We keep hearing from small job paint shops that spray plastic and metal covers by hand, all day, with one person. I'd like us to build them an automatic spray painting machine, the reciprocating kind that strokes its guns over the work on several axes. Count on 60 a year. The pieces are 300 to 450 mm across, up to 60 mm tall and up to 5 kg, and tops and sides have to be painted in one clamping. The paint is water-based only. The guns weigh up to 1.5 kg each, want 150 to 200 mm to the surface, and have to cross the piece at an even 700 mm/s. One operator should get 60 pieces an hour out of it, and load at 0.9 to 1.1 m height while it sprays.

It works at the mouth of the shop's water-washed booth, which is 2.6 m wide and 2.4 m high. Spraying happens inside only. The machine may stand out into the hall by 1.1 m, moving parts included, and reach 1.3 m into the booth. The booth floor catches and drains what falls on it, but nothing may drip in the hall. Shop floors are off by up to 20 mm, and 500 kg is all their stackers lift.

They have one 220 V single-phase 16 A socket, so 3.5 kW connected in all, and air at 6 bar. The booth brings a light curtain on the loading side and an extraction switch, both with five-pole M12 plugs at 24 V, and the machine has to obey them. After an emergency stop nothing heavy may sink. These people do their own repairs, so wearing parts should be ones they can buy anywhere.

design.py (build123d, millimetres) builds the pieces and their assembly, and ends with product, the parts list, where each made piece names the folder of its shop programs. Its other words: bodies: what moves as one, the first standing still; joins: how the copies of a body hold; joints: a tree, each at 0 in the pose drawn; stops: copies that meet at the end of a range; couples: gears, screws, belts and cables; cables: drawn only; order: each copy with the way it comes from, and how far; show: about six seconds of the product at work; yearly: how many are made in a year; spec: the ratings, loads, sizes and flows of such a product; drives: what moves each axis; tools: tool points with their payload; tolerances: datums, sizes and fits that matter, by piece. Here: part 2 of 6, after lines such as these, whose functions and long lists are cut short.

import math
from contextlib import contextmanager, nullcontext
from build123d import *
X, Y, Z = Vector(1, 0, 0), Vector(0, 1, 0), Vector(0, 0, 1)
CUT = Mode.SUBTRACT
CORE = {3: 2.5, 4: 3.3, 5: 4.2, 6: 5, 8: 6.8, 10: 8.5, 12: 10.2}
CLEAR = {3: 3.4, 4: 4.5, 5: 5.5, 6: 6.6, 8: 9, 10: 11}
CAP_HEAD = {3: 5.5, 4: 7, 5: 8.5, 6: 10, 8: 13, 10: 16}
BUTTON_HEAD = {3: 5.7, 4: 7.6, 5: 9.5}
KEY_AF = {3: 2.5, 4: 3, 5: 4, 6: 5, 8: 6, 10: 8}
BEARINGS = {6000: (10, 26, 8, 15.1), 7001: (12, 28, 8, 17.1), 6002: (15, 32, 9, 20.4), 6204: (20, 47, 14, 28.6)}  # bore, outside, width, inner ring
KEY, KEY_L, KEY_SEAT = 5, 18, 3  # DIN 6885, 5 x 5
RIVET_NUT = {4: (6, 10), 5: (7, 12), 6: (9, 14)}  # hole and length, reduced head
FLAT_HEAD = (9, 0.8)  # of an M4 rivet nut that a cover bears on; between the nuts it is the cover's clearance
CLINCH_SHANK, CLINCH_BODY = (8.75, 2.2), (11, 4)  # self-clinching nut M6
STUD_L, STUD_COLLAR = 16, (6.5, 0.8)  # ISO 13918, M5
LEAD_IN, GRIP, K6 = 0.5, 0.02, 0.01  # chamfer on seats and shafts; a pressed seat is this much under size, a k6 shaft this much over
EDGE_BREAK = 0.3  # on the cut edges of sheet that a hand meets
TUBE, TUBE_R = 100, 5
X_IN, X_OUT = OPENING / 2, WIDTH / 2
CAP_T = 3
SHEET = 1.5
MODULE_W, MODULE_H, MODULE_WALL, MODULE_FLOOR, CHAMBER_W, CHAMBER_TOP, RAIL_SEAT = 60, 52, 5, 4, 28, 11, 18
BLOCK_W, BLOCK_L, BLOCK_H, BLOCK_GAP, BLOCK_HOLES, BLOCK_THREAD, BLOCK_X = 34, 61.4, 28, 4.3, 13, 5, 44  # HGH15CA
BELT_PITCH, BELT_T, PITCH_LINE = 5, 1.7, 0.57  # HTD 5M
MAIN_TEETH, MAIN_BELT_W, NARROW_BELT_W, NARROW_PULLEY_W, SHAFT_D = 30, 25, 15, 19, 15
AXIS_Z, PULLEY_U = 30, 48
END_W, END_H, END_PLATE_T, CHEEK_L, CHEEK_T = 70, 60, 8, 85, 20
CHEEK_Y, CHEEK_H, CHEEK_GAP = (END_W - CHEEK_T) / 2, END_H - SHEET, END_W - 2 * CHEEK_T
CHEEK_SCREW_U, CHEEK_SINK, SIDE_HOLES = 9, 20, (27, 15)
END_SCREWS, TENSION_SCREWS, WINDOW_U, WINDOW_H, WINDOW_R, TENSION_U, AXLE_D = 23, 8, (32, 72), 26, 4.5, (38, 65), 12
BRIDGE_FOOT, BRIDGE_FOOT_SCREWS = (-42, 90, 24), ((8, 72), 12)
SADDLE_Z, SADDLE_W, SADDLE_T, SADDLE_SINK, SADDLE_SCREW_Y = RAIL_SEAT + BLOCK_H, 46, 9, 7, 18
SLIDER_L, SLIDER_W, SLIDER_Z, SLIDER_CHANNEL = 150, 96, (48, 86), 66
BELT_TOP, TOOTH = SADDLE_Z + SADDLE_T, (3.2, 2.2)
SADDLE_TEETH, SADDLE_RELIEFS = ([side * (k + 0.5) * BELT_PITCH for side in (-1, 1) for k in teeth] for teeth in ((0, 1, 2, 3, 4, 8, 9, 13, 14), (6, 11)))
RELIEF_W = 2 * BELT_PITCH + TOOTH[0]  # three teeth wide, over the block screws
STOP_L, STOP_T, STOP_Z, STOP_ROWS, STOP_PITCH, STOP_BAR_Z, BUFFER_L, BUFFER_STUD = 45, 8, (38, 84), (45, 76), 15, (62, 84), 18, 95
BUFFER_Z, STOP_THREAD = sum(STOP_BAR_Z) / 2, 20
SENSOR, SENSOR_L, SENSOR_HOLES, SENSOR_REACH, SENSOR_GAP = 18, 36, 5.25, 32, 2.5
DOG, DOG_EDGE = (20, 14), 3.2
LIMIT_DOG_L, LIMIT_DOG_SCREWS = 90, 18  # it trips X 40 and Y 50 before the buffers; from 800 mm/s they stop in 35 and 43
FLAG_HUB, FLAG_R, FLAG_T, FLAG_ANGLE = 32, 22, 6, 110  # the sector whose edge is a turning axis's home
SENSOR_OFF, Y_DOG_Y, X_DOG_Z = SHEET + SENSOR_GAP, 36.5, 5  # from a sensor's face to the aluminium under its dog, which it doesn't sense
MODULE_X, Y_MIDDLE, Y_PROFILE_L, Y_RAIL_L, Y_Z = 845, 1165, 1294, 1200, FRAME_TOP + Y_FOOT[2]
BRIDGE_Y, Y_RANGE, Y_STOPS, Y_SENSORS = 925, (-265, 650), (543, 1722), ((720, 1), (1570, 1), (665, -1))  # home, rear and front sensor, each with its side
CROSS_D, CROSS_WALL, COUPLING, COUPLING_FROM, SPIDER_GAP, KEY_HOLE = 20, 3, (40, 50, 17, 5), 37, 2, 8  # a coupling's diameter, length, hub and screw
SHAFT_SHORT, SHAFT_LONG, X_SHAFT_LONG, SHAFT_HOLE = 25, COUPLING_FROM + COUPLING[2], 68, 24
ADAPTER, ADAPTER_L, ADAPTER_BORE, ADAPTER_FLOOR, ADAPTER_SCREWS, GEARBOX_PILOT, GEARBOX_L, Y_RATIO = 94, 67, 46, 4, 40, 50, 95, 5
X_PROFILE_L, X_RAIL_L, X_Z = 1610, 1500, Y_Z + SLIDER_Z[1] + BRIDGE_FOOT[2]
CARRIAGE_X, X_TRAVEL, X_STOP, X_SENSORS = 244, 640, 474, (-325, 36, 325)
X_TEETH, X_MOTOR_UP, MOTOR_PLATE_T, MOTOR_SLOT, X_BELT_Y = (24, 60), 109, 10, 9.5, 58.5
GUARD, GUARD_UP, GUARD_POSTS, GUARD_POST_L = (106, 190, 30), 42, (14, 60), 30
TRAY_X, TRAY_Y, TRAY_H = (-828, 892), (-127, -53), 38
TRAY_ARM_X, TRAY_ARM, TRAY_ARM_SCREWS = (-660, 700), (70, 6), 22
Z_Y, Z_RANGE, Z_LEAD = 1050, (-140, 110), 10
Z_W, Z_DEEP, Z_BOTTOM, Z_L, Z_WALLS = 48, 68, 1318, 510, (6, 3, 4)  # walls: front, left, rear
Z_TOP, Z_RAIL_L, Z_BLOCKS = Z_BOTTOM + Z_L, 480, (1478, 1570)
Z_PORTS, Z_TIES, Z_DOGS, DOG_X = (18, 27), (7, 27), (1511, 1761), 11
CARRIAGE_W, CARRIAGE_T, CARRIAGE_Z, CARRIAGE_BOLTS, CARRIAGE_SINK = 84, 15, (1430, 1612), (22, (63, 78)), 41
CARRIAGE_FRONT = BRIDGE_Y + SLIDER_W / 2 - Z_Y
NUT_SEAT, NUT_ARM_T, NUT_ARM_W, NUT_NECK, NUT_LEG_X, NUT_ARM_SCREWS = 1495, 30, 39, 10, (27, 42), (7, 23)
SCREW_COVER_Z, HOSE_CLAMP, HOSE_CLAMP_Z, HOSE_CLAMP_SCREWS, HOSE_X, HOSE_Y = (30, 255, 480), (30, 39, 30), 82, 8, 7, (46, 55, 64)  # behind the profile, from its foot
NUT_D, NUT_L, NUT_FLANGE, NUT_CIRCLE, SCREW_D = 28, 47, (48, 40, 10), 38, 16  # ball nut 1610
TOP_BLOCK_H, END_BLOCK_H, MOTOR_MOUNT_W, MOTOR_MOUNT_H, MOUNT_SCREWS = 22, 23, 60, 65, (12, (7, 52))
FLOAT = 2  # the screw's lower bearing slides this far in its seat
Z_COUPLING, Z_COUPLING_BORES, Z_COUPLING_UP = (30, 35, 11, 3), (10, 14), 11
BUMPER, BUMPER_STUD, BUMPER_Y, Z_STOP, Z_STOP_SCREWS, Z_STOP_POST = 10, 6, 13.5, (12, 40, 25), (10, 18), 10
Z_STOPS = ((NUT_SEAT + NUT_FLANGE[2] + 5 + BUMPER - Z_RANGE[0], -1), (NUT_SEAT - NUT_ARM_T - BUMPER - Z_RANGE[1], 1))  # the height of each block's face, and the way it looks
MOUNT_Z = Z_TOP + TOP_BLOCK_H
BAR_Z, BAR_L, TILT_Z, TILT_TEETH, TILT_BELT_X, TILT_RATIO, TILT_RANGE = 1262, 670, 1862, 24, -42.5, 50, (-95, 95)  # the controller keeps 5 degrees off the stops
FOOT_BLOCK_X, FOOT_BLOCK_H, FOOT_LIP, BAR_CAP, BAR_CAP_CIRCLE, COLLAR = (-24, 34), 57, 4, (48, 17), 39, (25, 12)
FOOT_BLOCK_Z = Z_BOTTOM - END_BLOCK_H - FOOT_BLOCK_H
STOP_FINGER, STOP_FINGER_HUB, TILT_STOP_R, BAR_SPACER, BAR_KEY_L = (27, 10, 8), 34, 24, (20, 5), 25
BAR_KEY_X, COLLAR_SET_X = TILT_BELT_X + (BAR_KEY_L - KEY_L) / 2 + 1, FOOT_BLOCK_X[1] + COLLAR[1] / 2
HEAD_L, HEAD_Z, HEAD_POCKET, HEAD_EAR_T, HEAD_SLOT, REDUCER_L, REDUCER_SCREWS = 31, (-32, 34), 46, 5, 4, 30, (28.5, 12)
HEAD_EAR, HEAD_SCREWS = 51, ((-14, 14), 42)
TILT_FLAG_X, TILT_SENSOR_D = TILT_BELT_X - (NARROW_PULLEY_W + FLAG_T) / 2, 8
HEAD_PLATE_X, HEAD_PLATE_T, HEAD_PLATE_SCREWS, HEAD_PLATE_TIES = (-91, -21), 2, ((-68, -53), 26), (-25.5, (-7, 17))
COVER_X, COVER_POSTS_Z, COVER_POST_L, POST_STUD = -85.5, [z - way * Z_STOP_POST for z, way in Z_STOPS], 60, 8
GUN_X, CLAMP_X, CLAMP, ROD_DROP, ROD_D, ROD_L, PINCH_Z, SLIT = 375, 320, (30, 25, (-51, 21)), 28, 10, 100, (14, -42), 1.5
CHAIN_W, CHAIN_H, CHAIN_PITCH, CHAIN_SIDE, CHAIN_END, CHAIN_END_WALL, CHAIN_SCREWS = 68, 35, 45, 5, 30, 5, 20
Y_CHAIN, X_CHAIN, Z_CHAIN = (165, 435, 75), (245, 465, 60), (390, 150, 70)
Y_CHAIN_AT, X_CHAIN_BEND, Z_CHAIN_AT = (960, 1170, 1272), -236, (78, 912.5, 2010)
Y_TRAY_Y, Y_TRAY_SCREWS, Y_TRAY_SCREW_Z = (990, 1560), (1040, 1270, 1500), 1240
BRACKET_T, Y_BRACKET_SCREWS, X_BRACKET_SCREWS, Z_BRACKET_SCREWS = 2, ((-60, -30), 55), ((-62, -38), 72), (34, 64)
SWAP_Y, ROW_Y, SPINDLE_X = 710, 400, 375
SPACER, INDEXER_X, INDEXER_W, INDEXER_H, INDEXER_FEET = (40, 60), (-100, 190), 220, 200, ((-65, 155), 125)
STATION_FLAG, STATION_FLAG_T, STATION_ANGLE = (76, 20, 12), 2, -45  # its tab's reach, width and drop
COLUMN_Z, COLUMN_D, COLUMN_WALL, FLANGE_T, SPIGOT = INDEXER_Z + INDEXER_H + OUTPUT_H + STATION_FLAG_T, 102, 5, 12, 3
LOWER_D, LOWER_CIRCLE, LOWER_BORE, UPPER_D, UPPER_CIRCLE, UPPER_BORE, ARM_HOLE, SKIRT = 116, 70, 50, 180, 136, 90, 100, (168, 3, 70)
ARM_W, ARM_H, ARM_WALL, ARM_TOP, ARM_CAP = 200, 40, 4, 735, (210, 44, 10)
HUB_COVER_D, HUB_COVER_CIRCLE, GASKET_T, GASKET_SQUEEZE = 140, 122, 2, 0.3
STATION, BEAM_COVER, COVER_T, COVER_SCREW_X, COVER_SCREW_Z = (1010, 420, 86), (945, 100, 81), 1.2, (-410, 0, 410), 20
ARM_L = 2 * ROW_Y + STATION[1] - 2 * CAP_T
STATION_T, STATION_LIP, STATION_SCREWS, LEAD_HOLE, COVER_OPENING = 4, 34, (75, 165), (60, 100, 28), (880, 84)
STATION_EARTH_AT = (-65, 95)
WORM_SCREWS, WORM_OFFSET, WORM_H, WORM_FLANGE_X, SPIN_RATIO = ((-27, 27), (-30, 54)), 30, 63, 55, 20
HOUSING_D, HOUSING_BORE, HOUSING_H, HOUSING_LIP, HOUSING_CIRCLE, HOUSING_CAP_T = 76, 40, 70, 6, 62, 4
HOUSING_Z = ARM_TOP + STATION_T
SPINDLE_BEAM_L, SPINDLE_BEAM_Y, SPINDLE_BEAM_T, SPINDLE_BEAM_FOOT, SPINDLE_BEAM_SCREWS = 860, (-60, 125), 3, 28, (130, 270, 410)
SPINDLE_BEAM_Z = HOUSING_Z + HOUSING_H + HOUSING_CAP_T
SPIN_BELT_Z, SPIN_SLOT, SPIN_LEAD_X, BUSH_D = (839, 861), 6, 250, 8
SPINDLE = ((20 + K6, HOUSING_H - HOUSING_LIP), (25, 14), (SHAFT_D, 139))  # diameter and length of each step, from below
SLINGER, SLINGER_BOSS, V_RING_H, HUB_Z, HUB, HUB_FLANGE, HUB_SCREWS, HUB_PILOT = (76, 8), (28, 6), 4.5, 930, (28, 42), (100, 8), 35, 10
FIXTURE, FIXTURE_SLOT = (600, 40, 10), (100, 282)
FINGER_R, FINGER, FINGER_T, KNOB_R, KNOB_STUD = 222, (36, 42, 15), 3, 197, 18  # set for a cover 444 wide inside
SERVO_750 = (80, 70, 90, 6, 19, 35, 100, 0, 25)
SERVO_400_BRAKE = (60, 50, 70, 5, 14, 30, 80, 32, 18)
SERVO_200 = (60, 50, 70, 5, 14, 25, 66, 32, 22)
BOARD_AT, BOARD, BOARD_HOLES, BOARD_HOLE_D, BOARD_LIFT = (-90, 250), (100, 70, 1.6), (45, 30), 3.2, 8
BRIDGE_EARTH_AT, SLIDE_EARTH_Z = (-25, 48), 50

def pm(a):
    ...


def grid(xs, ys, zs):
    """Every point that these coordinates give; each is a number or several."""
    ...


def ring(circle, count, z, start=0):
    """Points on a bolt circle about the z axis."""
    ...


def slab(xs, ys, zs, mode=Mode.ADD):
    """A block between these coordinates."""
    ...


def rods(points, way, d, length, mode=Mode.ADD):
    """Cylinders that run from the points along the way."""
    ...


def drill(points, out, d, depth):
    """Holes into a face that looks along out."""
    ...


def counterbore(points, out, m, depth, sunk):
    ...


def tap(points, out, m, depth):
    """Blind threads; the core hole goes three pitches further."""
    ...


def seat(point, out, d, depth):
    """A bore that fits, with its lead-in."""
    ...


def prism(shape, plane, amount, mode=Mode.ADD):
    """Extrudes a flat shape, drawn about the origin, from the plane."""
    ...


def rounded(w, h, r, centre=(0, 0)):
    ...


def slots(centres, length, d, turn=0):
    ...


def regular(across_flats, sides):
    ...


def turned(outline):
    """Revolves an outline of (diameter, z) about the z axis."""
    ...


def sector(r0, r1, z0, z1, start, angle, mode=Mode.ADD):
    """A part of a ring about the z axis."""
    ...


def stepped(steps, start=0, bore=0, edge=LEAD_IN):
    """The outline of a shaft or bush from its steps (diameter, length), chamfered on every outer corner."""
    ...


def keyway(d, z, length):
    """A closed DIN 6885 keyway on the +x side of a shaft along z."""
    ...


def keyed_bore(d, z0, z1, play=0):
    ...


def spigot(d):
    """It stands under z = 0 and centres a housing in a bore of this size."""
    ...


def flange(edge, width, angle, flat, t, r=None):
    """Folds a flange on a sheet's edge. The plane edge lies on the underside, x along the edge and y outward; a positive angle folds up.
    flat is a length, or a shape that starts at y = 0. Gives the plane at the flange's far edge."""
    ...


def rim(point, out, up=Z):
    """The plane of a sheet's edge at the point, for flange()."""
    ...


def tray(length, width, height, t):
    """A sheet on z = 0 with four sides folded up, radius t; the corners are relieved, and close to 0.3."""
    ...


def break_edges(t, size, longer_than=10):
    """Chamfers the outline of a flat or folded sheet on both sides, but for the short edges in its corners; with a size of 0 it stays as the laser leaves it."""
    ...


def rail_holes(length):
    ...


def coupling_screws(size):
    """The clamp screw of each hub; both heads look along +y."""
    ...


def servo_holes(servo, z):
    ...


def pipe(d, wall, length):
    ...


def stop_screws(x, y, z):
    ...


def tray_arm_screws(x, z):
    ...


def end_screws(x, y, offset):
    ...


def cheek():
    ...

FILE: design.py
def make_idler_cheek():
    with BuildPart() as piece:
        cheek()
        prism(rounded(WINDOW_U[1] - WINDOW_U[0], WINDOW_H, WINDOW_R, (sum(WINDOW_U) / 2, AXIS_Z)), Plane.XZ.offset(-CHEEK_T / 2), CHEEK_T, CUT)
        drill(end_screws(CHEEK_L, 0, TENSION_SCREWS), X, CLEAR[5], CHEEK_L - WINDOW_U[1] + 2)
    return piece.part


def make_left_cheek():
    """It stands on the +y side and takes a 6002 bearing from within."""
    _, outside, width, _ = BEARINGS[6002]
    with BuildPart() as piece:
        cheek()
        seat((PULLEY_U, -CHEEK_T / 2, AXIS_Z), -Y, outside - GRIP, width)
        drill([(PULLEY_U, -CHEEK_T / 2, AXIS_Z)], -Y, SHAFT_HOLE, CHEEK_T)  # bored in line with the seat, for the gearbox adapter's spigot
    return piece.part


def make_right_cheek():
    with BuildPart() as piece:
        add(make_left_cheek().mirror(Plane.XZ))
    return piece.part


def make_tension_block():
    """It slides in a cheek's window and carries the idler's axle, at the origin."""
    start, end = (u - PULLEY_U for u in TENSION_U)
    with BuildPart() as block:
        prism(rounded(end - start, WINDOW_H - 0.2, WINDOW_R, ((start + end) / 2, 0)), Plane.XZ.offset(-CHEEK_T / 2), CHEEK_T)
        seat((0, CHEEK_T / 2, 0), Y, AXLE_D - GRIP, CHEEK_T)
        tap(grid(end, 0, pm(TENSION_SCREWS)), X, 5, 11)
    return block.part


def end_plate():
    slab((0, END_PLATE_T), pm(END_W / 2), (0, END_H))
    counterbore(end_screws(END_PLATE_T, pm(CHEEK_Y), END_SCREWS), X, 4, END_PLATE_T, 4.4)


def make_end_plate():
    with BuildPart() as plate:
        end_plate()
    return plate.part


def make_tension_plate():
    with BuildPart() as plate:
        end_plate()
        counterbore(end_screws(END_PLATE_T, pm(CHEEK_Y), TENSION_SCREWS), X, 5, END_PLATE_T, 5)
    return plate.part


def make_end_cover():
    with BuildPart() as cover:
        prism(rounded(CHEEK_L, END_W, 1, (CHEEK_L / 2, 0)), Plane.XY, SHEET)
        drill(grid(PULLEY_U, pm(CHEEK_Y), 0), -Z, CLEAR[3], SHEET)
    return cover.part


def make_side_cover():
    with BuildPart() as cover:
        prism(rounded(2 * (CHEEK_L - PULLEY_U), 56, 1), Plane.XY, SHEET)
        drill(grid(pm(SIDE_HOLES[0]), pm(SIDE_HOLES[1]), 0), -Z, CLEAR[5], SHEET)
    return cover.part


def drive_shaft(back, ahead):
    """The pulley's middle is z = 0."""
    turned(stepped([(SHAFT_D + K6, back + ahead)], -back))
    keyway(SHAFT_D, 0, KEY_L)


def make_left_shaft():
    with BuildPart() as shaft:
        drive_shaft(SHAFT_SHORT, SHAFT_LONG)
    return shaft.part


def make_right_shaft():
    with BuildPart() as shaft:
        drive_shaft(SHAFT_LONG, SHAFT_LONG + ADAPTER_FLOOR)
    return shaft.part


def make_bridge_shaft():
    with BuildPart() as shaft:
        drive_shaft(SHAFT_SHORT, X_SHAFT_LONG + 2)
        keyway(SHAFT_D, X_BELT_Y, KEY_L)
    return shaft.part


CROSS_HALF = MODULE_X - COUPLING_FROM - COUPLING[1] + COUPLING[2]


def make_cross_shaft():
    return pipe(CROSS_D, CROSS_WALL, 2 * CROSS_HALF)


def block_screws(z):
    return grid([x + along for x in pm(BLOCK_X) for along in pm(BLOCK_HOLES)], pm(BLOCK_HOLES), z)


def make_saddle():
    """It joins the two guide blocks, and its toothed groove holds each end of the belt by 11 teeth."""
    floor = SADDLE_T - BELT_T
    with BuildPart() as saddle:
        slab(pm(SLIDER_L / 2), pm(SADDLE_W / 2), (0, SADDLE_T))
        slab(pm(SLIDER_L / 2), pm(MAIN_BELT_W / 2 + 0.5), (floor, SADDLE_T), CUT)
        prism(slots([(x, 0) for x in SADDLE_TEETH], MAIN_BELT_W + 0.6, TOOTH[0], 90), Plane.XY.offset(floor), -TOOTH[1], CUT)
        for x in SADDLE_RELIEFS:
            prism(rounded(RELIEF_W, MAIN_BELT_W + 0.6, TOOTH[0] / 2, (x, 0)), Plane.XY.offset(floor), -TOOTH[1], CUT)
        counterbore(block_screws(SADDLE_T), Z, 4, SADDLE_T, SADDLE_SINK)  # the heads lie under the belt's teeth
        drill(grid(pm(BLOCK_X), pm(SADDLE_SCREW_Y), SADDLE_T), Z, 5, SADDLE_T)  # M5
    return saddle.part


SLIDER_SINK = 9


def slider():
    """It straddles the profile and presses the belt into the saddle; z is the module's."""
    slab(pm(SLIDER_L / 2), pm(SLIDER_W / 2), SLIDER_Z)
    slab(pm(SLIDER_L / 2), pm(SLIDER_CHANNEL / 2), (SLIDER_Z[0], BELT_TOP), CUT)
    counterbore(grid(pm(BLOCK_X), pm(SADDLE_SCREW_Y), SLIDER_Z[1]), Z, 5, SLIDER_Z[1] - BELT_TOP, SLIDER_SINK)


def make_y_slider():
    along, across = BRIDGE_FOOT_SCREWS
    with BuildPart() as piece:
        slider()
        tap(grid(pm(across), [X_PROFILE_L / 2 + u - MODULE_X for u in along], SLIDER_Z[1]), Z, 6, 16)
        tap(grid(Y_BRACKET_SCREWS[0], -SLIDER_W / 2, Y_BRACKET_SCREWS[1]), -Y, 5, 9.5)
        tap(grid(pm(LIMIT_DOG_SCREWS), pm(Y_DOG_Y), SLIDER_Z[0]), -Z, 3, 7)
    return piece.part


def make_x_slider():
    with BuildPart() as piece:
        slider()
        counterbore(grid(pm(CARRIAGE_BOLTS[0]), -SLIDER_W / 2, CARRIAGE_BOLTS[1]), -Y, 6, SLIDER_W, CARRIAGE_SINK)
        tap(grid(X_BRACKET_SCREWS[0], -SLIDER_W / 2, X_BRACKET_SCREWS[1]), -Y, 5, 10)
        tap(grid(Z_BRACKET_SCREWS, 0, SLIDER_Z[1]), Z, 5, 10)
    return piece.part


def steel_dog(length, screws):
    """The steel flag that a sensor sees; it travels along x, and its screws lie on y = 0."""
    with BuildPart() as flag:
        prism(rounded(length, DOG[1], 2, (0, DOG[1] / 2 - DOG_EDGE)), Plane.XY, SHEET)
        drill(grid(screws, 0, 0), -Z, CLEAR[3], SHEET)
    return flag.part


def make_sensor_dog():
    return steel_dog(DOG[0], 0)


def make_limit_dog():
    return steel_dog(LIMIT_DOG_L, pm(LIMIT_DOG_SCREWS))


def home_flag(bore):
    """The sector's edge on +x is the home, and the sensor tells on which side of it the axis stands; a set screw at +y holds it."""
    with BuildPart() as flag:
        rods([(0, 0, 0)], Z, FLAG_HUB, FLAG_T)
        sector(bore / 2, FLAG_R, 0, FLAG_T, -FLAG_ANGLE, FLAG_ANGLE)
        keyed_bore(bore, 0, FLAG_T, 0.2)
        drill([(0, FLAG_HUB / 2, FLAG_T / 2)], Y, 3, FLAG_HUB / 2)  # M3
    return flag.part


def make_tilt_flag():
    return home_flag(SERVO_200[4])


def make_spindle_flag():
    return home_flag(SHAFT_D)


def make_stop_cheek():
    with BuildPart() as piece:
        slab(pm(STOP_L / 2), (0, STOP_T), STOP_Z)
        counterbore(stop_screws(0, STOP_T, STOP_ROWS), Y, 4, STOP_T, 4.4)
    return piece.part


def make_stop_bar():
    with BuildPart() as bar:
        slab(pm(STOP_L / 2), pm(MODULE_W / 2), STOP_BAR_Z)
        for side in (-1, 1):
            tap(stop_screws(0, side * MODULE_W / 2, STOP_ROWS[1]), Y * side, 4, 10)
        drill([(STOP_L / 2, 0, BUFFER_Z)], X, 8, STOP_L)  # M8
        drill([(STOP_L / 2, 0, BUFFER_Z)], X, CLEAR[8], STOP_L - STOP_THREAD)
    return bar.part


GEARBOX_COUPLING = COUPLING_FROM - END_W / 2 + ADAPTER_FLOOR


def make_gearbox_adapter():
    """It lies on the cheek with z = 0, centred by its spigot, and encloses the coupling; x is along the module."""
    with BuildPart() as adapter:
        prism(rounded(ADAPTER, ADAPTER, 6), Plane.XY, ADAPTER_L)
        spigot(SHAFT_HOLE)
        drill([(0, 0, ADAPTER_L)], Z, ADAPTER_BORE, ADAPTER_L - ADAPTER_FLOOR)
        drill([(0, 0, ADAPTER_L)], Z, SHAFT_D + 3, ADAPTER_L + SPIGOT)
        seat((0, 0, ADAPTER_L), Z, GEARBOX_PILOT, 4)
        counterbore(grid(pm(SIDE_HOLES[0]), pm(SIDE_HOLES[1]), ADAPTER_L), Z, 5, ADAPTER_L, ADAPTER_L - 18)
        tap(grid(pm(ADAPTER_SCREWS), pm(ADAPTER_SCREWS), ADAPTER_L), Z, 6, 13)
        drill([(x, ADAPTER / 2, GEARBOX_COUPLING + z) for x, _, z in coupling_screws(COUPLING)], Y, KEY_HOLE, ADAPTER / 2 - 9)  # the key reaches the clamp screws
    return adapter.part


def make_motor_plate():
    """The X shaft passes at the origin; the slots tension the belt."""
    flange_w, pilot = SERVO_750[:2]
    low, high = 2 - AXIS_Z, X_MOTOR_UP + flange_w / 2
    with BuildPart() as plate:
        prism(rounded(flange_w, high - low, 4, (0, (high + low) / 2)), Plane.XY, MOTOR_PLATE_T)
        drill([(0, 0, 0)], -Z, 24, MOTOR_PLATE_T)
        seat((0, X_MOTOR_UP, 0), -Z, pilot, MOTOR_PLATE_T)
        drill([(x, y + X_MOTOR_UP, 0) for x, y, _ in servo_holes(SERVO_750, 0)], -Z, 6, MOTOR_PLATE_T)  # M6
        prism(slots([p[:2] for p in grid(pm(SIDE_HOLES[0]), pm(SIDE_HOLES[1]), 0)], MOTOR_SLOT, CLEAR[5], 90), Plane.XY, MOTOR_PLATE_T, CUT)
        drill(grid(pm(GUARD_POSTS[0]), GUARD_POSTS[1], 0), -Z, 4, MOTOR_PLATE_T)  # M4
        drill([(*BRIDGE_EARTH_AT, 0)], -Z, 5, MOTOR_PLATE_T)  # M5 for the earth
    return plate.part


def make_belt_guard():
    """It covers the X motor's belt from behind; its outer face is z = 0."""
    with BuildPart() as guard:
        tray(*GUARD, SHEET)
        drill(grid(pm(GUARD_POSTS[0]), GUARD_POSTS[1] - GUARD_UP, 0), -Z, CLEAR[4], SHEET)
    return guard.part


# ======== Chain trays and brackets

TRAY_MIDDLE = sum(TRAY_Y) / 2
X_CHAIN_FIXED, X_CHAIN_MOVING = (X_CHAIN_BEND + run - CHAIN_END / 2 for run in X_CHAIN[:2])
Y_CHAIN_FIXED, Y_CHAIN_MOVING = (Y_CHAIN_AT[1] - run + CHAIN_END / 2 for run in Y_CHAIN[:2])
Z_CHAIN_FIXED, Z_CHAIN_MOVING = (Z_CHAIN_AT[2] - run + CHAIN_END / 2 for run in Z_CHAIN[:2])
X_SHELF_Z, Y_SHELF_Z = BRACKET_T + 2 * X_CHAIN[2], Y_CHAIN_AT[2] + 2 * Y_CHAIN[2]


def tray_screws(x, z):
    return grid([x + along for along in pm(TRAY_ARM_SCREWS)], TRAY_MIDDLE, z)


def make_x_tray(edge_break=EDGE_BREAK):
    """The orange trough in front of the bridge, in the bridge module's coordinates."""
    t, length = BRACKET_T, TRAY_X[1] - TRAY_X[0]
    with BuildPart() as trough:
        slab(TRAY_X, (TRAY_Y[0] + 2 * t, TRAY_Y[1] - 2 * t), (0, t))
        flange(rim((sum(TRAY_X) / 2, TRAY_Y[0] + 2 * t, 0), -Y), length, 90, TRAY_H - 2 * t, t)
        flange(rim((sum(TRAY_X) / 2, TRAY_Y[1] - 2 * t, 0), Y), length, 90, TRAY_H - 2 * t, t)
        drill([p for x in TRAY_ARM_X for p in tray_screws(x, t)], Z, CLEAR[5], t)
        drill(grid(X_CHAIN_FIXED, [TRAY_MIDDLE + y for y in pm(CHAIN_SCREWS)], t), Z, CLEAR[5], t)
        break_edges(t, edge_break)
    return trough.part


def make_tray_arm():
    width, t = TRAY_ARM
    front, back = TRAY_Y[0] + 8, MODULE_W / 2
    with BuildPart() as arm:
        prism(rounded(width, back - front, 4, (0, (back + front) / 2)), Plane.XY, -t)
        drill(tray_arm_screws(0, 0), Z, CLEAR[6], t)
        drill(tray_screws(0, 0), Z, 5, t)  # M5
    return arm.part


def make_x_chain_bracket():
    """It lies on the X slider's front face, y = 0, and its shelf carries the chain's end."""
    t, left, right = BRACKET_T, -SLIDER_L / 2 + 2, X_CHAIN_MOVING + CHAIN_END / 2 - CARRIAGE_X
    middle = TRAY_MIDDLE + SLIDER_W / 2
    with BuildPart() as bracket:
        slab((left, right), (-t, 0), (X_BRACKET_SCREWS[1] - 10, X_SHELF_Z - 2 * t))
        flange(rim(((left + right) / 2, 0, X_SHELF_Z - 2 * t), Z, -Y), right - left, 90, CHAIN_W / 2 - middle - 2 * t, t)
        drill(grid(X_BRACKET_SCREWS[0], 0, X_BRACKET_SCREWS[1]), Y, CLEAR[5], t)
        drill(grid(X_CHAIN_MOVING - CARRIAGE_X, [middle + y for y in pm(CHAIN_SCREWS)], X_SHELF_Z), Z, CLEAR[5], t)
    return bracket.part


def make_y_chain_bracket():
    """Its leg lies on the right slider's outer face, x = 0, and its shelf's top is z = 0; y is measured from the bridge."""
    t, middle = BRACKET_T, Y_CHAIN_AT[0] - MODULE_X - SLIDER_W / 2
    front, back = Y_CHAIN_MOVING - CHAIN_END / 2 - BRIDGE_Y, Y_BRACKET_SCREWS[0][1] + 12
    with BuildPart() as bracket:
        slab((2 * t, middle + CHAIN_W / 2 + 6), (front, back), (-t, 0))
        flange(rim((2 * t, (front + back) / 2, 0), -X, -Z), back - front, 90, Y_SHELF_Z - Y_Z - SLIDER_Z[0] - 2 * t + 2, t)
        drill(grid(0, Y_BRACKET_SCREWS[0], Y_Z + Y_BRACKET_SCREWS[1] - Y_SHELF_Z), -X, CLEAR[5], t)
        drill(grid([middle + x for x in pm(CHAIN_SCREWS)], Y_CHAIN_MOVING - BRIDGE_Y, 0), Z, CLEAR[5], t)
    return bracket.part


def make_y_tray(edge_break=EDGE_BREAK):
    """Its leg lies on the right beam's outer face, x = 0, and the chain lies on z = 0."""
    t, middle, length = BRACKET_T, Y_CHAIN_AT[0] - X_IN - TUBE, Y_TRAY_Y[1] - Y_TRAY_Y[0]
    outer, drop = middle + CHAIN_W / 2 + 2, Y_CHAIN_AT[2] - Y_TRAY_SCREW_Z
    with BuildPart() as trough:
        slab((2 * t, outer), Y_TRAY_Y, (-t, 0))
        flange(rim((2 * t, sum(Y_TRAY_Y) / 2, -t), -X), length, -90, drop + 10, t)
        flange(rim((outer, sum(Y_TRAY_Y) / 2, -t), X), length, 90, 20, t)
        drill(grid(0, Y_TRAY_SCREWS, -drop), -X, CLEAR[6], t)
        drill(grid([middle + x for x in pm(CHAIN_SCREWS)], Y_CHAIN_FIXED, 0), Z, CLEAR[5], t)
        break_edges(t, edge_break)
    return trough.part


Z_POST_Y = Z_CHAIN_AT[1] + CHAIN_H - BRIDGE_Y


def make_z_chain_post():
    """It stands on the X slider, z = 0, and holds the Z chain's fixed end."""
    t, middle, top = BRACKET_T, Z_CHAIN_AT[0], Z_CHAIN_FIXED - X_Z - SLIDER_Z[1]
    edge = Z_POST_Y - t
    with BuildPart() as post:
        slab((middle - CHAIN_W / 2, middle + CHAIN_W / 2), (-12, edge), (0, t))
        slab((Z_BRACKET_SCREWS[0] - 10, middle), pm(12), (0, t))
        flange(rim((middle, edge, 0), Y), CHAIN_W, 90, top + CHAIN_END / 2 - 2 * t, t)
        drill(grid(Z_BRACKET_SCREWS, 0, t), Z, CLEAR[5], t)
        drill(grid([middle + x for x in pm(CHAIN_SCREWS)], Z_POST_Y, top), -Y, CLEAR[5], t)
    return post.part


Z_ARM_Y = Z_CHAIN_AT[1] + 2 * Z_CHAIN[2] + CHAIN_H - Z_Y


def mount_screws(x):
    return grid(x, pm(MOUNT_SCREWS[0]), MOUNT_SCREWS[1])


def z_key_holes(face):
    """Where a key reaches the Z coupling's screws."""
    return [(face, -x, Z_COUPLING_UP + z) for x, _, z in coupling_screws(Z_COUPLING)]


def make_z_chain_arm():
    """It lies on the motor mount's right face, in the mount's coordinates, and holds the Z chain's moving end."""
    t, face, height = BRACKET_T, MOTOR_MOUNT_W / 2, 60
    with BuildPart() as arm:
        slab((face, face + t), (-24, Z_ARM_Y - t), (0, height))
        flange(rim((face, Z_ARM_Y - t, height / 2), Y, X), height, 90, Z_CHAIN_AT[0] + CHAIN_W / 2 - face - 2 * t, t)
        drill(mount_screws(face), -X, CLEAR[5], t)
        drill(z_key_holes(face), -X, KEY_HOLE, t)
        drill(grid([Z_CHAIN_AT[0] + x for x in pm(CHAIN_SCREWS)], Z_ARM_Y, Z_CHAIN_MOVING - MOUNT_Z), -Y, CLEAR[5], t)
    return arm.part


# ======== Z slide and gun tilt

def z_ports(z):
    return grid(pm(Z_PORTS[0]), pm(Z_PORTS[1]), z)


def z_ties(z):
    return grid(pm(Z_TIES[0]), pm(Z_TIES[1]), z)


def z_section():
    """The extrusion: a C that opens to the right for the nut's arm, with four screw ports."""
    front, left, rear = Z_WALLS
    with BuildSketch(mode=Mode.PRIVATE) as section:
        Rectangle(Z_W, Z_DEEP)
        with Locations((left, (front - rear) / 2)):
            Rectangle(Z_W, Z_DEEP - front - rear, mode=CUT)
        with Locations(*[(math.copysign(Z_W / 2 - 5.5, x), math.copysign(Z_DEEP / 2 - 6, y)) for x, y, _ in z_ports(0)]):
            Rectangle(11, 12)
        fillet(section.vertices(), 1)
        with Locations(*[p[:2] for p in z_ports(0)]):
            Circle(CORE[5] / 2, mode=CUT)
    return section.sketch


def rear_screws(y):
    """Those of the screw cover, and those of the hose clamp that lies on it."""
    return grid(0, y, SCREW_COVER_Z), grid(0, y, [HOSE_CLAMP_Z + z for z in pm(HOSE_CLAMP_SCREWS)])


def make_z_profile():
    with BuildPart() as profile:
        prism(z_section(), Plane.XY, Z_L)
        drill(z_ports(Z_L), Z, 5, 16)  # M5
        drill(z_ports(0), -Z, 5, 16)  # M5
        drill(grid(0, -Z_DEEP / 2, [Z_L / 2 + z for z in rail_holes(Z_RAIL_L)]), -Y, 4, Z_WALLS[0])  # M4
        drill([(x, -Z_DEEP / 2, z - Z_BOTTOM) for x, z in zip(pm(DOG_X), Z_DOGS)], -Y, 3, Z_WALLS[0])  # M3 for the sensors' dogs
        drill(grid(-Z_W / 2, 0, [z - Z_BOTTOM for z in COVER_POSTS_Z]), -X, CLEAR[4], Z_WALLS[1])
        drill(grid(-Z_W / 2, pm(Z_STOP_SCREWS[0]), [z - way * Z_STOP_SCREWS[1] - Z_BOTTOM for z, way in Z_STOPS]), -X, CLEAR[5], Z_WALLS[1])
        drill(sum(rear_screws(Z_DEEP / 2), []), Y, 4, Z_WALLS[2])  # M4
    return profile.part


def make_screw_cover(edge_break=EDGE_BREAK):
    """It lies on the Z profile's back and shuts its open side but for the neck of the nut's arm; it comes off for greasing."""
    t, edge, length = SHEET, Z_W / 2 - 1, Z_L - 1
    with BuildPart() as cover:
        slab((-16, edge), (Z_DEEP / 2, Z_DEEP / 2 + t), (0.5, 0.5 + length))
        flange(rim((edge, Z_DEEP / 2, Z_L / 2), X, Y), length, -90, (Z_DEEP + NUT_ARM_W) / 2 - NUT_NECK - 2 * t, t)
        drill(sum(rear_screws(Z_DEEP / 2), []), -Y, CLEAR[4], t)
        break_edges(t, edge_break)
    return cover.part


def make_z_stop():
    """It lies inside the profile's left wall, x = 0; two bumpers stand on z = 0, and a post of the belt cover screws into it."""
    t, width, height = Z_STOP
    with BuildPart() as stop:
        slab((0, t), pm(width / 2), (-height, 0))
        tap(grid(t / 2, pm(BUMPER_Y), 0), Z, 4, 8)
        drill(grid(0, pm(Z_STOP_SCREWS[0]), -Z_STOP_SCREWS[1]), -X, 5, t)  # M5
        drill([(0, 0, -Z_STOP_POST)], -X, 4, t)  # M4
    return stop.part


def carriage_block_screws():
    return grid(pm(BLOCK_HOLES), 0, [z + up - CARRIAGE_Z[0] for z in Z_BLOCKS for up in pm(BLOCK_HOLES)])


def nut_arm_screws(y, bottom):
    return grid(sum(NUT_LEG_X) / 2, y, [bottom + z for z in NUT_ARM_SCREWS])


Z_SENSOR_X, Z_SENSOR_Y = pm(17.5), CARRIAGE_T + BLOCK_H - SENSOR_OFF - SENSOR_REACH


def make_carriage_plate():
    """Its front face, y = 0, lies on the X slider; the Z blocks and the nut's arm stand on its back."""
    low, high = CARRIAGE_Z
    with BuildPart() as plate:
        slab(pm(CARRIAGE_W / 2), (0, CARRIAGE_T), (0, high - low))
        counterbore(carriage_block_screws(), -Y, 4, CARRIAGE_T, CARRIAGE_T / 2)
        counterbore(nut_arm_screws(0, NUT_SEAT - NUT_ARM_T - low), -Y, 5, CARRIAGE_T, 5.5)
        drill(grid(pm(CARRIAGE_BOLTS[0]), 0, [X_Z + z - low for z in CARRIAGE_BOLTS[1]]), -Y, 6, CARRIAGE_T)  # M6
        tap(grid([x + across for x in Z_SENSOR_X for across in pm(SENSOR_HOLES)], Z_SENSOR_Y, high - low), Z, 3, 7)
        tap(grid(pm(LIMIT_DOG_SCREWS), 0, X_DOG_Z), -Y, 3, 7)
    return plate.part


def make_nut_arm():
    """It reaches from the carriage plate into the Z profile; the ball nut stands at the origin."""
    half, front = NUT_ARM_W / 2, CARRIAGE_FRONT + CARRIAGE_T
    with BuildPart() as arm:
        with BuildSketch():
            Polygon((-half, -half), (NUT_LEG_X[0], -half), (NUT_LEG_X[0], front), (NUT_LEG_X[1], front), (NUT_LEG_X[1], NUT_NECK - half), (half, NUT_NECK - half), (half, half), (-half, half), align=None)
            fillet([v for v in vertices() if v.Y > front + 1], 6.5)
        extrude(amount=NUT_ARM_T, dir=Z)
        seat((0, 0, NUT_ARM_T), Z, NUT_D, NUT_ARM_T)
        tap(ring(NUT_CIRCLE, 4, NUT_ARM_T, 45), Z, 5, 12)
        tap(nut_arm_screws(front, 0), -Y, 5, 12.5)
    return arm.part


def make_top_block():
    """It holds the pair of 7001 bearings from which the slide hangs."""
    _, outside, width, _ = BEARINGS[7001]
    with BuildPart() as block:
        slab(pm(Z_W / 2), pm(Z_DEEP / 2), (0, TOP_BLOCK_H))
        seat((0, 0, TOP_BLOCK_H), Z, outside, 2 * width + SPIGOT)
        drill([(0, 0, TOP_BLOCK_H)], Z, 23, TOP_BLOCK_H)
        counterbore(z_ports(TOP_BLOCK_H), Z, 5, TOP_BLOCK_H, 6)
        tap(z_ties(TOP_BLOCK_H), Z, 5, 12)
    return block.part


def head_screws(x, z=0):
    return grid(x, HEAD_SCREWS[0], z + HEAD_SCREWS[1])


def head_plate_screws(y):
    return grid(HEAD_PLATE_SCREWS[0], y, pm(HEAD_PLATE_SCREWS[1]))


def head_plate_ties(y, z=0):
    return grid(HEAD_PLATE_TIES[0], y, [z + up for up in HEAD_PLATE_TIES[1]])


def make_motor_mount():
    h = MOTOR_MOUNT_H
    with BuildPart() as mount:
        slab(pm(MOTOR_MOUNT_W / 2), pm(Z_DEEP / 2), (0, h))
        spigot(BEARINGS[7001][1])  # it centres the motor on the bearings, and clamps their outer rings
        seat((0, 0, h), Z, SERVO_400_BRAKE[1], 4)
        drill([(0, 0, h)], Z, 34, h - 10)
        drill([(0, 0, h)], Z, 24, h + SPIGOT)
        counterbore(z_ties(h), Z, 5, h, h - 20)
        tap(servo_holes(SERVO_400_BRAKE, h), Z, 5, 14)
        tap(mount_screws(MOTOR_MOUNT_W / 2), X, 5, 9)
        tap(head_screws(-MOTOR_MOUNT_W / 2, TILT_Z - MOUNT_Z), -X, 5, 9)
        tap(head_plate_ties(-Z_DEEP / 2, TILT_Z - MOUNT_Z), -Y, 4, 8)
        drill(z_key_holes(MOTOR_MOUNT_W / 2), X, KEY_HOLE, MOTOR_MOUNT_W / 2 - 8)
    return mount.part


def make_end_block():
    """The screw's floating end: the 6000's outer ring slides in an H7 bore."""
    _, outside, width, _ = BEARINGS[6000]
    with BuildPart() as block:
        slab(pm(Z_W / 2), pm(Z_DEEP / 2), (0, END_BLOCK_H))
        seat((0, 0, END_BLOCK_H), Z, outside, width + FLOAT)
        counterbore(z_ports(0), -Z, 5, END_BLOCK_H, 6)
        tap(z_ties(0), -Z, 5, 13)
    return block.part

def bar_cap_screws(x, z):
    return [(x, y, z + up) for y, up, _ in ring(BAR_CAP_CIRCLE, 4, 0, 45)]


def tilt_stops(x, z):
    """The two screws whose heads the stop finger meets."""
    angle = math.radians(TILT_RANGE[1]) + math.asin((STOP_FINGER[1] + CAP_HEAD[6]) / 2 / TILT_STOP_R)
    return grid(x, pm(TILT_STOP_R * math.sin(angle)), z + TILT_STOP_R * math.cos(angle))


def make_foot_block():
    """The gun bar passes it in two 6002 bearings."""
    (left, right), up = FOOT_BLOCK_X, BAR_Z - FOOT_BLOCK_Z
    with BuildPart() as block:
        slab(FOOT_BLOCK_X, pm(Z_DEEP / 2), (0, FOOT_BLOCK_H))
        seat((right, 0, up), X, BEARINGS[6002][1], right - left - FOOT_LIP)
        drill([(right, 0, up)], X, 27, right - left)
        counterbore(z_ties(0), -Z, 5, FOOT_BLOCK_H, 8)
        tap(bar_cap_screws(right, up), X, 3, 8)
        tap(tilt_stops(left, up), -X, 6, 12)
    return block.part


def make_stop_finger():
    """It is keyed on the gun bar and points along +x; with its spacer it is the bar's left collar."""
    reach, width, t = STOP_FINGER
    with BuildPart() as finger:
        with BuildSketch():
            Circle(STOP_FINGER_HUB / 2)
            Rectangle(reach, width, align=(Align.MIN, Align.CENTER))
            fillet([v for v in vertices() if v.X > 0 and abs(v.Y) > 1], 2)
        extrude(amount=t)
        keyed_bore(SHAFT_D, 0, t, 0.2)
        drill([(0, STOP_FINGER_HUB / 2, t / 2)], Y, 4, STOP_FINGER_HUB / 2)  # M4
    return finger.part


def make_bar_spacer():
    with BuildPart() as spacer:
        turned(stepped([BAR_SPACER], bore=SHAFT_D + 0.1))
    return spacer.part


BAR_SLEEVE_BORE, BAR_SLEEVE_L = 26, FOOT_BLOCK_X[1] - FOOT_BLOCK_X[0] - FOOT_LIP - 2 * BEARINGS[6002][2]


def make_bar_sleeve():
    with BuildPart() as sleeve:
        turned(stepped([(BEARINGS[6002][1] - 0.1, BAR_SLEEVE_L)], bore=BAR_SLEEVE_BORE))
    return sleeve.part


def make_bar_cap():
    d, length = BAR_CAP
    with BuildPart() as cap:
        turned(stepped([(d, length)], bore=SHAFT_D + 1))
        drill([(0, 0, 0)], -Z, COLLAR[0] + 2, COLLAR[1] + 1)
        counterbore(ring(BAR_CAP_CIRCLE, 4, length, 45), Z, 3, length, 3.5)
    return cap.part


def reducer_screws(x):
    return grid(x, pm(REDUCER_SCREWS[0]), pm(REDUCER_SCREWS[1]))


def make_tilt_head():
    """It lies on the motor mount with x = 0 and holds the upper pulley and the home sensor; the slots in its ear tension the belt with the drive in place."""
    drop, shift = -HEAD_Z[0], X * MOTOR_MOUNT_W / 2
    flag = shift + X * TILT_FLAG_X
    with BuildPart() as head:
        slab((-HEAD_L, 0), pm(Z_DEEP / 2), HEAD_Z)
        slab((-HEAD_EAR_T, 0), pm(Z_DEEP / 2), (0, HEAD_EAR))
        prism(slots([(0, -drop / 2)], drop + HEAD_POCKET, HEAD_POCKET, 90), Plane.YZ, -HEAD_L, CUT)
        prism(slots([p[1:] for p in head_screws(0)], CLEAR[5] + HEAD_SLOT, CLEAR[5], 90), Plane.YZ, -HEAD_EAR_T, CUT)
        tap(reducer_screws(-HEAD_L), -X, 4, 11)
        drill([flag + Z * HEAD_Z[1]], Z, TILT_SENSOR_D, HEAD_Z[1])  # M8 x 1
        drill([flag - Y * Z_DEEP / 2], -Y, 4, Z_DEEP / 2)  # the key reaches the flag's set screw
        tap([shift + p for p in head_plate_screws(-Z_DEEP / 2)[2:]], -Y, 3, 6)
    return head.part


def make_head_plate():
    """It ties the fronts of reducer, tilt head and motor mount; x is measured from the ball screw, z from the tilt motor's axis."""
    (left, right), t = HEAD_PLATE_X, HEAD_PLATE_T
    with BuildPart() as plate:
        prism(rounded(right - left, HEAD_Z[1] - HEAD_Z[0], 1, ((left + right) / 2, sum(HEAD_Z) / 2)), Plane.XZ, t)
        drill(head_plate_screws(0), Y, CLEAR[3], t)
        drill([(TILT_FLAG_X, 0, 0)], Y, 4, t)
        prism(slots([(x, z) for x, _, z in head_plate_ties(0)], CLEAR[4] + HEAD_SLOT, CLEAR[4], 90), Plane.XZ, t, CUT)
    return plate.part


def make_belt_cover(edge_break=EDGE_BREAK):
    """Its outer face is z = 0; x runs up the slide from the bar."""
    t, low, high, half = SHEET, FOOT_BLOCK_Z - BAR_Z, TILT_Z + HEAD_Z[0] - BAR_Z - 0.5, Z_DEEP / 2 - 2 * SHEET
    deep = -COVER_X - Z_W / 2 - 2 * t - 0.3
    with BuildPart() as cover:
        slab((low + 2 * t, high), pm(half), (0, t))
        for out in (Y, -Y):
            flange(rim(out * half + X * (low + 2 * t + high) / 2, out), high - low - 2 * t, 90, deep, t)
        flange(rim((low + 2 * t, 0, 0), -X), 2 * half, 90, deep, t)
        drill([(0, 0, 0)], -Z, SHAFT_D + 2, t)
        drill(grid([z - BAR_Z for z in COVER_POSTS_Z], 0, 0), -Z, CLEAR[4], t)
        break_edges(t, edge_break, longer_than=deep + t)
    return cover.part


def make_gun_bar():
    """Ground bar along z; its middle is the origin."""
    with BuildPart() as bar:
        rods([(0, 0, -BAR_L / 2)], Z, SHAFT_D, BAR_L)
        keyway(SHAFT_D, BAR_KEY_X, BAR_KEY_L)
        slab((SHAFT_D / 2 - FLAT, SHAFT_D), pm(SHAFT_D), [COLLAR_SET_X + z for z in pm(FLAT_L / 2)], CUT)  # for the collar's set screw
    return bar.part


def make_gun_clamp():
    """The bar passes at the origin and the gun's rod below it; each has its slit and pinch screw."""
    width, deep, (low, high) = CLAMP
    with BuildPart() as clamp:
        slab(pm(width / 2), pm(deep / 2), (low, high))
        drill([(width / 2, 0, 0)], X, SHAFT_D, width)
        drill([(width / 2, 0, -ROD_DROP)], X, ROD_D, width)
        slab(pm(width / 2), pm(SLIT / 2), (0, high), CUT)
        slab(pm(width / 2), pm(SLIT / 2), (low, -ROD_DROP), CUT)
        counterbore(grid(0, -deep / 2, PINCH_Z), -Y, 5, deep / 2, 5)
        drill(grid(0, 0, PINCH_Z), -Y, 5, deep / 2)  # M5
    return clamp.part


def make_gun_rod():
    with BuildPart() as rod:
        rods([(0, 0, 0)], Z, ROD_D, ROD_L)
    return rod.part


# ======== Swap carrier, stations and fixtures

def make_indexer_spacer():
    width, height = SPACER
    with BuildPart() as spacer:
        slab(INDEXER_X, pm(width / 2), (0, height))
        drill(grid(INDEXER_FEET[0], 0, height), Z, CLEAR[10], height)
    return spacer.part


def make_station_flag():
    """It lies between the indexer's turret and the column; its tab stands at one sensor or the other and tells which row is in front."""
    (reach, width, drop), t = STATION_FLAG, STATION_FLAG_T
    with BuildPart() as flag:
        rods([(0, 0, 0)], Z, LOWER_D, t)
        slab((0, reach - 2 * t), pm(width / 2), (0, t))
        flange(rim((reach - 2 * t, 0, 0), X), width, -90, drop - t, t)
        drill([(0, 0, 0)], -Z, LOWER_BORE + 0.3, t)
        drill(ring(LOWER_CIRCLE, 6, 0, -STATION_ANGLE), -Z, CLEAR[8], t)
    return flag.part


COLUMN_L = ARM_TOP - ARM_H - COLUMN_Z - 2 * FLANGE_T


def make_column():
    return pipe(COLUMN_D, COLUMN_WALL, COLUMN_L)


def make_lower_flange():
    with BuildPart() as piece:
        turned(stepped([(LOWER_D, FLANGE_T), (COLUMN_D - 2 * COLUMN_WALL - 0.6, SPIGOT)], bore=LOWER_BORE))
        drill(ring(LOWER_CIRCLE, 6, 0), -Z, CLEAR[8], FLANGE_T + SPIGOT)
    return piece.part


def make_upper_flange():
    with BuildPart() as piece:
        turned(stepped([(UPPER_D, FLANGE_T), (ARM_HOLE - 0.3, SPIGOT)], bore=UPPER_BORE))
        drill(ring(UPPER_CIRCLE, 8, 0, 22.5), -Z, CLEAR[6], FLANGE_T)
    return piece.part


def make_skirt():
    return pipe(*SKIRT)


def station_screws(z):
    return grid(pm(STATION_SCREWS[0]), pm(STATION_SCREWS[1]), z)


def worm_screws(z):
    return grid(*WORM_SCREWS, z)


def both_rows(points):
    """A station's points on the carrier: the front row as they are, the rear row turned round."""
    return [(side * x, side * (y - ROW_Y), z) for side in (1, -1) for x, y, z in points]


def make_swap_arm(edge_break=EDGE_BREAK):
    """A channel along y, about its middle; its top is z = 0."""
    half = ARM_W / 2 - 2 * ARM_WALL
    with BuildPart() as arm:
        slab(pm(half), pm(ARM_L / 2), (-ARM_WALL, 0))
        for out in (X, -X):
            flange(rim(out * half, out, -Z), ARM_L, 90, ARM_H - 2 * ARM_WALL, ARM_WALL)
        drill([(0, 0, 0)], Z, ARM_HOLE, ARM_WALL)
        drill(both_rows(station_screws(0) + worm_screws(0)), Z, RIVET_NUT[6][0], ARM_WALL)
        drill(both_rows([(*LEAD_HOLE[:2], 0)]), Z, LEAD_HOLE[2], ARM_WALL)
        drill(ring(HUB_COVER_CIRCLE, 4, 0), Z, 4, ARM_WALL)  # M4
        break_edges(ARM_WALL, edge_break)
    return arm.part


def make_arm_floor():
    """It closes the channel to a box."""
    with BuildPart() as floor:
        slab(pm(ARM_W / 2 - ARM_WALL), pm(ARM_L / 2), (0, ARM_WALL))
        drill([(0, 0, 0)], -Z, ARM_HOLE, ARM_WALL)
        drill(ring(UPPER_CIRCLE, 8, 0, 22.5), -Z, RIVET_NUT[6][0], ARM_WALL)
    return floor.part


def make_arm_cap():
    with BuildPart() as cap:
        prism(rounded(*ARM_CAP), Plane.XY, CAP_T)
    return cap.part


def make_hub_cover():
    with BuildPart() as cover:
        rods([(0, 0, 0)], Z, HUB_COVER_D, SHEET)
        drill(ring(HUB_COVER_CIRCLE, 4, 0), -Z, CLEAR[4], SHEET)
    return cover.part


def make_hub_gasket():
    with BuildPart() as gasket:
        rods([(0, 0, 0)], Z, HUB_COVER_D, GASKET_T)
        drill([(0, 0, 0)], -Z, ARM_HOLE + 2, GASKET_T)
        drill(ring(HUB_COVER_CIRCLE, 4, 0), -Z, CLEAR[4], GASKET_T)
    return gasket.part


STATION_TRAY = (STATION[0] - 2 * COVER_T - 2, STATION[1] - 2 * (COVER_T + FLAT_HEAD[1]))
SPIN_SENSOR_X = SPINDLE_X - FLAG_R - SENSOR_GAP - SENSOR_REACH


def housing_screws(z):
    return [(side * SPINDLE_X + x, y, z) for side in (-1, 1) for x, y, _ in ring(HOUSING_CIRCLE, 4, 0, 45)]


def spindle_beam_screws(z):
    front, rear = SPINDLE_BEAM_Y
    return grid([side * x for side in (-1, 1) for x in SPINDLE_BEAM_SCREWS], (front - 17, rear + 17), z)


def make_station_tray():
    length, width = STATION_TRAY
    with BuildPart() as piece:
        slab(pm(length / 2), pm(width / 2 - 2.25 * STATION_T), (0, STATION_T))
        for out in (Y, -Y):
            flange(rim(out * (width / 2 - 2.25 * STATION_T), out), length, 90, STATION_LIP - 2.25 * STATION_T, STATION_T, 1.25 * STATION_T)
        drill(station_screws(0) + worm_screws(0), -Z, CLEAR[6], STATION_T)
        drill([(*LEAD_HOLE[:2], 0)], -Z, LEAD_HOLE[2], STATION_T)
        prism(slots([p[:2] for p in housing_screws(0)], CLEAR[6] + SPIN_SLOT, CLEAR[6]), Plane.XY, STATION_T, CUT)  # they tension the belts
        drill(grid(COVER_SCREW_X, width / 2, COVER_SCREW_Z), Y, RIVET_NUT[4][0], width)
        drill(spindle_beam_screws(0), -Z, RIVET_NUT[5][0], STATION_T)
        drill([(*STATION_EARTH_AT, 0)], -Z, 7.5, STATION_T)  # the arm's earth stud passes
    return piece.part


def make_spindle_beam():
    """A hat that makes a closed box of the tray and holds the tops of both housings against the belts; its underside lies on them with z = 0."""
    t, length, (front, rear) = SPINDLE_BEAM_T, SPINDLE_BEAM_L, SPINDLE_BEAM_Y
    r = 1.25 * t
    with BuildPart() as beam:
        slab(pm(length / 2), (front + r + t, rear - r - t), (0, t))
        for y, out in ((front + r + t, -Y), (rear - r - t, Y)):
            web = flange(rim((0, y, 0), out), length, -90, SPINDLE_BEAM_Z - HOUSING_Z - 2 * r - t, t, r)
            flange(web, length, 90, SPINDLE_BEAM_FOOT - r, t, r)
        drill(spindle_beam_screws(HOUSING_Z - SPINDLE_BEAM_Z), -Z, CLEAR[6], t)
        prism(slots([p[:2] for p in housing_screws(0)], CLEAR[5] + SPIN_SLOT, CLEAR[5]), Plane.XY, t, CUT)
        prism(slots([(x, 0) for x in (-SPINDLE_X, 0, SPINDLE_X)], 30 + SPIN_SLOT, 30), Plane.XY, t, CUT)
        drill([(SPIN_LEAD_X, 0, 0)], -Z, BUSH_D, t)
        drill(grid(SPIN_SENSOR_X, pm(SENSOR_HOLES), 0), -Z, 3, t)  # M3
    return beam.part


def make_station_cover(edge_break=EDGE_BREAK):
    """Upside down: its top is z = 0."""
    with BuildPart() as cover:
        tray(*STATION, COVER_T)  # the corners are TIG welded
        prism(rounded(*COVER_OPENING, 10), Plane.XY, COVER_T, CUT)
        drill(grid(COVER_SCREW_X, STATION[1] / 2, STATION[2] - COVER_SCREW_Z), Y, CLEAR[5], STATION[1])
        break_edges(COVER_T, edge_break)
    return cover.part


def make_box_beam():
    """Upside down: its top is z = 0."""
    with BuildPart() as cover:
        tray(*BEAM_COVER, COVER_T)  # the corners are TIG welded
        drill(grid(pm(SPINDLE_X), 0, 0), -Z, NECK_D + 3, COVER_T)
    return cover.part


def make_spindle_housing():
    outside = BEARINGS[6204][1]
    with BuildPart() as housing:
        turned(stepped([(HOUSING_D, HOUSING_H)], bore=HOUSING_BORE))
        seat((0, 0, HOUSING_H), Z, outside, HOUSING_H - HOUSING_LIP)
        tap(ring(HOUSING_CIRCLE, 4, 0, 45), -Z, 6, 14)
        tap(ring(HOUSING_CIRCLE, 4, HOUSING_H, 45), Z, 5, 15)
    return housing.part


SPINDLE_SLEEVE_L = HOUSING_H - HOUSING_LIP - 2 * BEARINGS[6204][2]


def make_spindle_sleeve():
    with BuildPart() as sleeve:
        turned(stepped([(BEARINGS[6204][1] - 0.1, SPINDLE_SLEEVE_L)], bore=HOUSING_BORE))
    return sleeve.part


def make_housing_cap():
    with BuildPart() as cap:
        rods([(0, 0, 0)], Z, HOUSING_D, HOUSING_CAP_T)
        drill([(0, 0, 0)], -Z, HOUSING_BORE, HOUSING_CAP_T)
        drill(ring(HOUSING_CIRCLE, 4, 0, 45), -Z, CLEAR[5], HOUSING_CAP_T)
    return cap.part


SPINDLE_Z = HOUSING_Z + HOUSING_LIP
SPINDLE_TOP = SPINDLE_Z + sum(length for _, length in SPINDLE)
SPINDLE_KEY_Z, SPINDLE_KEY_L = sum(SPIN_BELT_Z) / 2 - SPINDLE_Z, 40
NECK_D, HUB_SET_Z, FLAT, FLAT_L, SLINGER_SET_Z = SPINDLE[-1][0], 16, 1, 10, SLINGER[1] + SLINGER_BOSS[1] / 2


def make_spindle():
    flat = HUB_Z + HUB_SET_Z - SPINDLE_Z
    with BuildPart() as spindle:
        turned(stepped(SPINDLE))
        keyway(SHAFT_D, SPINDLE_KEY_Z, SPINDLE_KEY_L)
        slab((NECK_D / 2 - FLAT, NECK_D), pm(NECK_D), (flat - FLAT_L / 2, flat + FLAT_L / 2), CUT)  # for the hub's set screw
    return spindle.part


def make_slinger():
    """It throws paint off and covers the V-ring; a set screw holds it, so that it comes off with the cover."""
    with BuildPart() as slinger:
        turned(stepped([SLINGER, SLINGER_BOSS], bore=NECK_D + 0.1))
        drill([(0, 0, 0)], -Z, NECK_D + 14, V_RING_H - 1)
        drill([(SLINGER_BOSS[0] / 2, 0, SLINGER_SET_Z)], X, 3, SLINGER_BOSS[0] / 2)  # M3
    return slinger.part


def make_fixture_hub():
    with BuildPart() as hub:
        turned(stepped([HUB, HUB_FLANGE, (HUB_PILOT - 0.05, FIXTURE[2] - 1)]))
        drill([(0, 0, 0)], -Z, NECK_D + 0.05, SPINDLE_TOP - HUB_Z)
        drill([(HUB[0] / 2, 0, HUB_SET_Z)], X, 6, HUB[0] / 2)  # M6
        drill(ring(2 * HUB_SCREWS, 4, HUB[1]), -Z, CLEAR[5], HUB_FLANGE[1])
    return hub.part


def make_fixture_bar():
    """Two of them cross in a half lap, one turned over."""
    length, width, t = FIXTURE
    with BuildPart() as bar:
        prism(slots([(0, 0)], length, width), Plane.XY, t)
        prism(slots([(x, 0) for x in pm(sum(FIXTURE_SLOT) / 2)], FIXTURE_SLOT[1] - FIXTURE_SLOT[0], CLEAR[6]), Plane.XY, t, CUT)
        slab(pm(width / 2 + 0.05), pm(width), (t / 2, t), CUT)
        drill([(0, 0, 0)], -Z, HUB_PILOT, t)
        drill(grid(pm(HUB_SCREWS), 0, t), Z, 5, t)  # M5
    return bar.part


def make_fixture_stop():
    """Its upright bears on the cover at x = 0, from inside; turned round on its knob it holds from outside."""
    (width, foot, height), t = FINGER, FINGER_T
    r = 1.25 * t
    with BuildSketch(mode=Mode.PRIVATE) as upright:
        Rectangle(width, height - r - t, align=(Align.CENTER, Align.MIN))
        fillet(upright.vertices().group_by(Axis.Y)[-1], 6)
    with BuildPart() as stop:
        slab((r + t, foot), pm(width / 2), (0, t))
        flange(rim((r + t, 0, 0), -X), width, 90, upright.sketch, t, r)
        drill([(FINGER_R - KNOB_R, 0, t)], Z, CLINCH_SHANK[0], t)
    return stop.part


def make_interface_board():
    """It switches the brakes of Z and tilt and the two trigger valves."""
    with BuildPart() as board:
        slab(pm(BOARD[0] / 2), pm(BOARD[1] / 2), (0, BOARD[2]))
        drill(grid(pm(BOARD_HOLES[0]), pm(BOARD_HOLES[1]), 0), -Z, BOARD_HOLE_D, BOARD[2])
    return board.part


# ======== Bought: fasteners and bearings

def hex_socket(m, top, depth):
    prism(regular(KEY_AF[m], 6), Plane.XY.offset(top), -depth, CUT)


def make_cap_screw(m, length):
    r = CAP_HEAD[m]
    with BuildPart() as screw:
        turned([(0, -length), (m - 0.8, -length), (m, 0.4 - length), (m, 0), (r, 0), (r, 0.9 * m), (0.9 * r, m), (0, m)])
        hex_socket(m, m, 0.55 * m)
    return screw.part


def make_button_screw(m, length):
    d, h = BUTTON_HEAD[m], 0.55 * m
    with BuildPart() as screw:
        turned([(0, -length), (m - 0.8, -length), (m, 0.4 - length), (m, 0), (d, 0), (d, 0.15 * h), (0.88 * d, 0.4 * h), (0.42 * d, h), (0, h)])
        prism(regular(0.6 * m, 6), Plane.XY.offset(h), -0.7 * h, CUT)
    return screw.part


def make_hex_screw(m, length):
    with BuildPart() as screw:
        turned(stepped([(m, length + 1)], -length, edge=0.4))
        prism(regular(13, 6), Plane.XY, 5.3)
    return screw.part


def make_set_screw(m, length):
    with BuildPart() as screw:
        turned([(0, -length), (m - 1, -length), (m, 0.5 - length), (m, 0), (0, 0)])
        prism(regular(m / 2, 6), Plane.XY, -0.4 * m, CUT)
    return screw.part


def make_nut(m, across, height):
    with BuildPart() as nut:
        prism(regular(across, 6), Plane.XY, height)
        drill([(0, 0, 0)], -Z, m, height)
    return nut.part


def make_pin(d, length):
    with BuildPart() as pin:
        turned(stepped([(d, length)], edge=d / 10))
    return pin.part


def make_weld_stud():
    with BuildPart() as stud:
        rods([(0, 0, 0)], Z, *STUD_COLLAR)
        turned(stepped([(5, STUD_L)]))
    return stud.part


def make_rivet_nut(m):
    """Its reduced head lies flush at z = 0; the bulge under the wall is left out."""
    with BuildPart() as nut:
        turned(stepped([RIVET_NUT[m]], -RIVET_NUT[m][1], m, 0.1))
    return nut.part


def make_flat_rivet_nut():
    """M4; its head lies on z = 0."""
    with BuildPart() as nut:
        turned(stepped([RIVET_NUT[4], FLAT_HEAD], -RIVET_NUT[4][1], 4, 0.1))
    return nut.part


def make_clinch_nut():
    """It bears on z = 0; its knurl and undercut are drawn as a plain oversize."""
    d, length = CLINCH_SHANK
    with BuildPart() as nut:
        turned(stepped([(d + 0.09, length), CLINCH_BODY], -length, 6, 0.1))
    return nut.part


def make_key(length):
    with BuildPart() as key:
        prism(slots([(0, 0)], length - 0.2, KEY - 0.02, 90), Plane.YZ, KEY)
    return key.part


def make_flange_nut():
    """DIN 6923, M5."""
    with BuildPart() as nut:
        add(make_nut(5, 8, 5))
        turned([(5, 0), (11.8, 0), (11.8, 1), (7.5, 2), (5, 2)])
    return nut.part
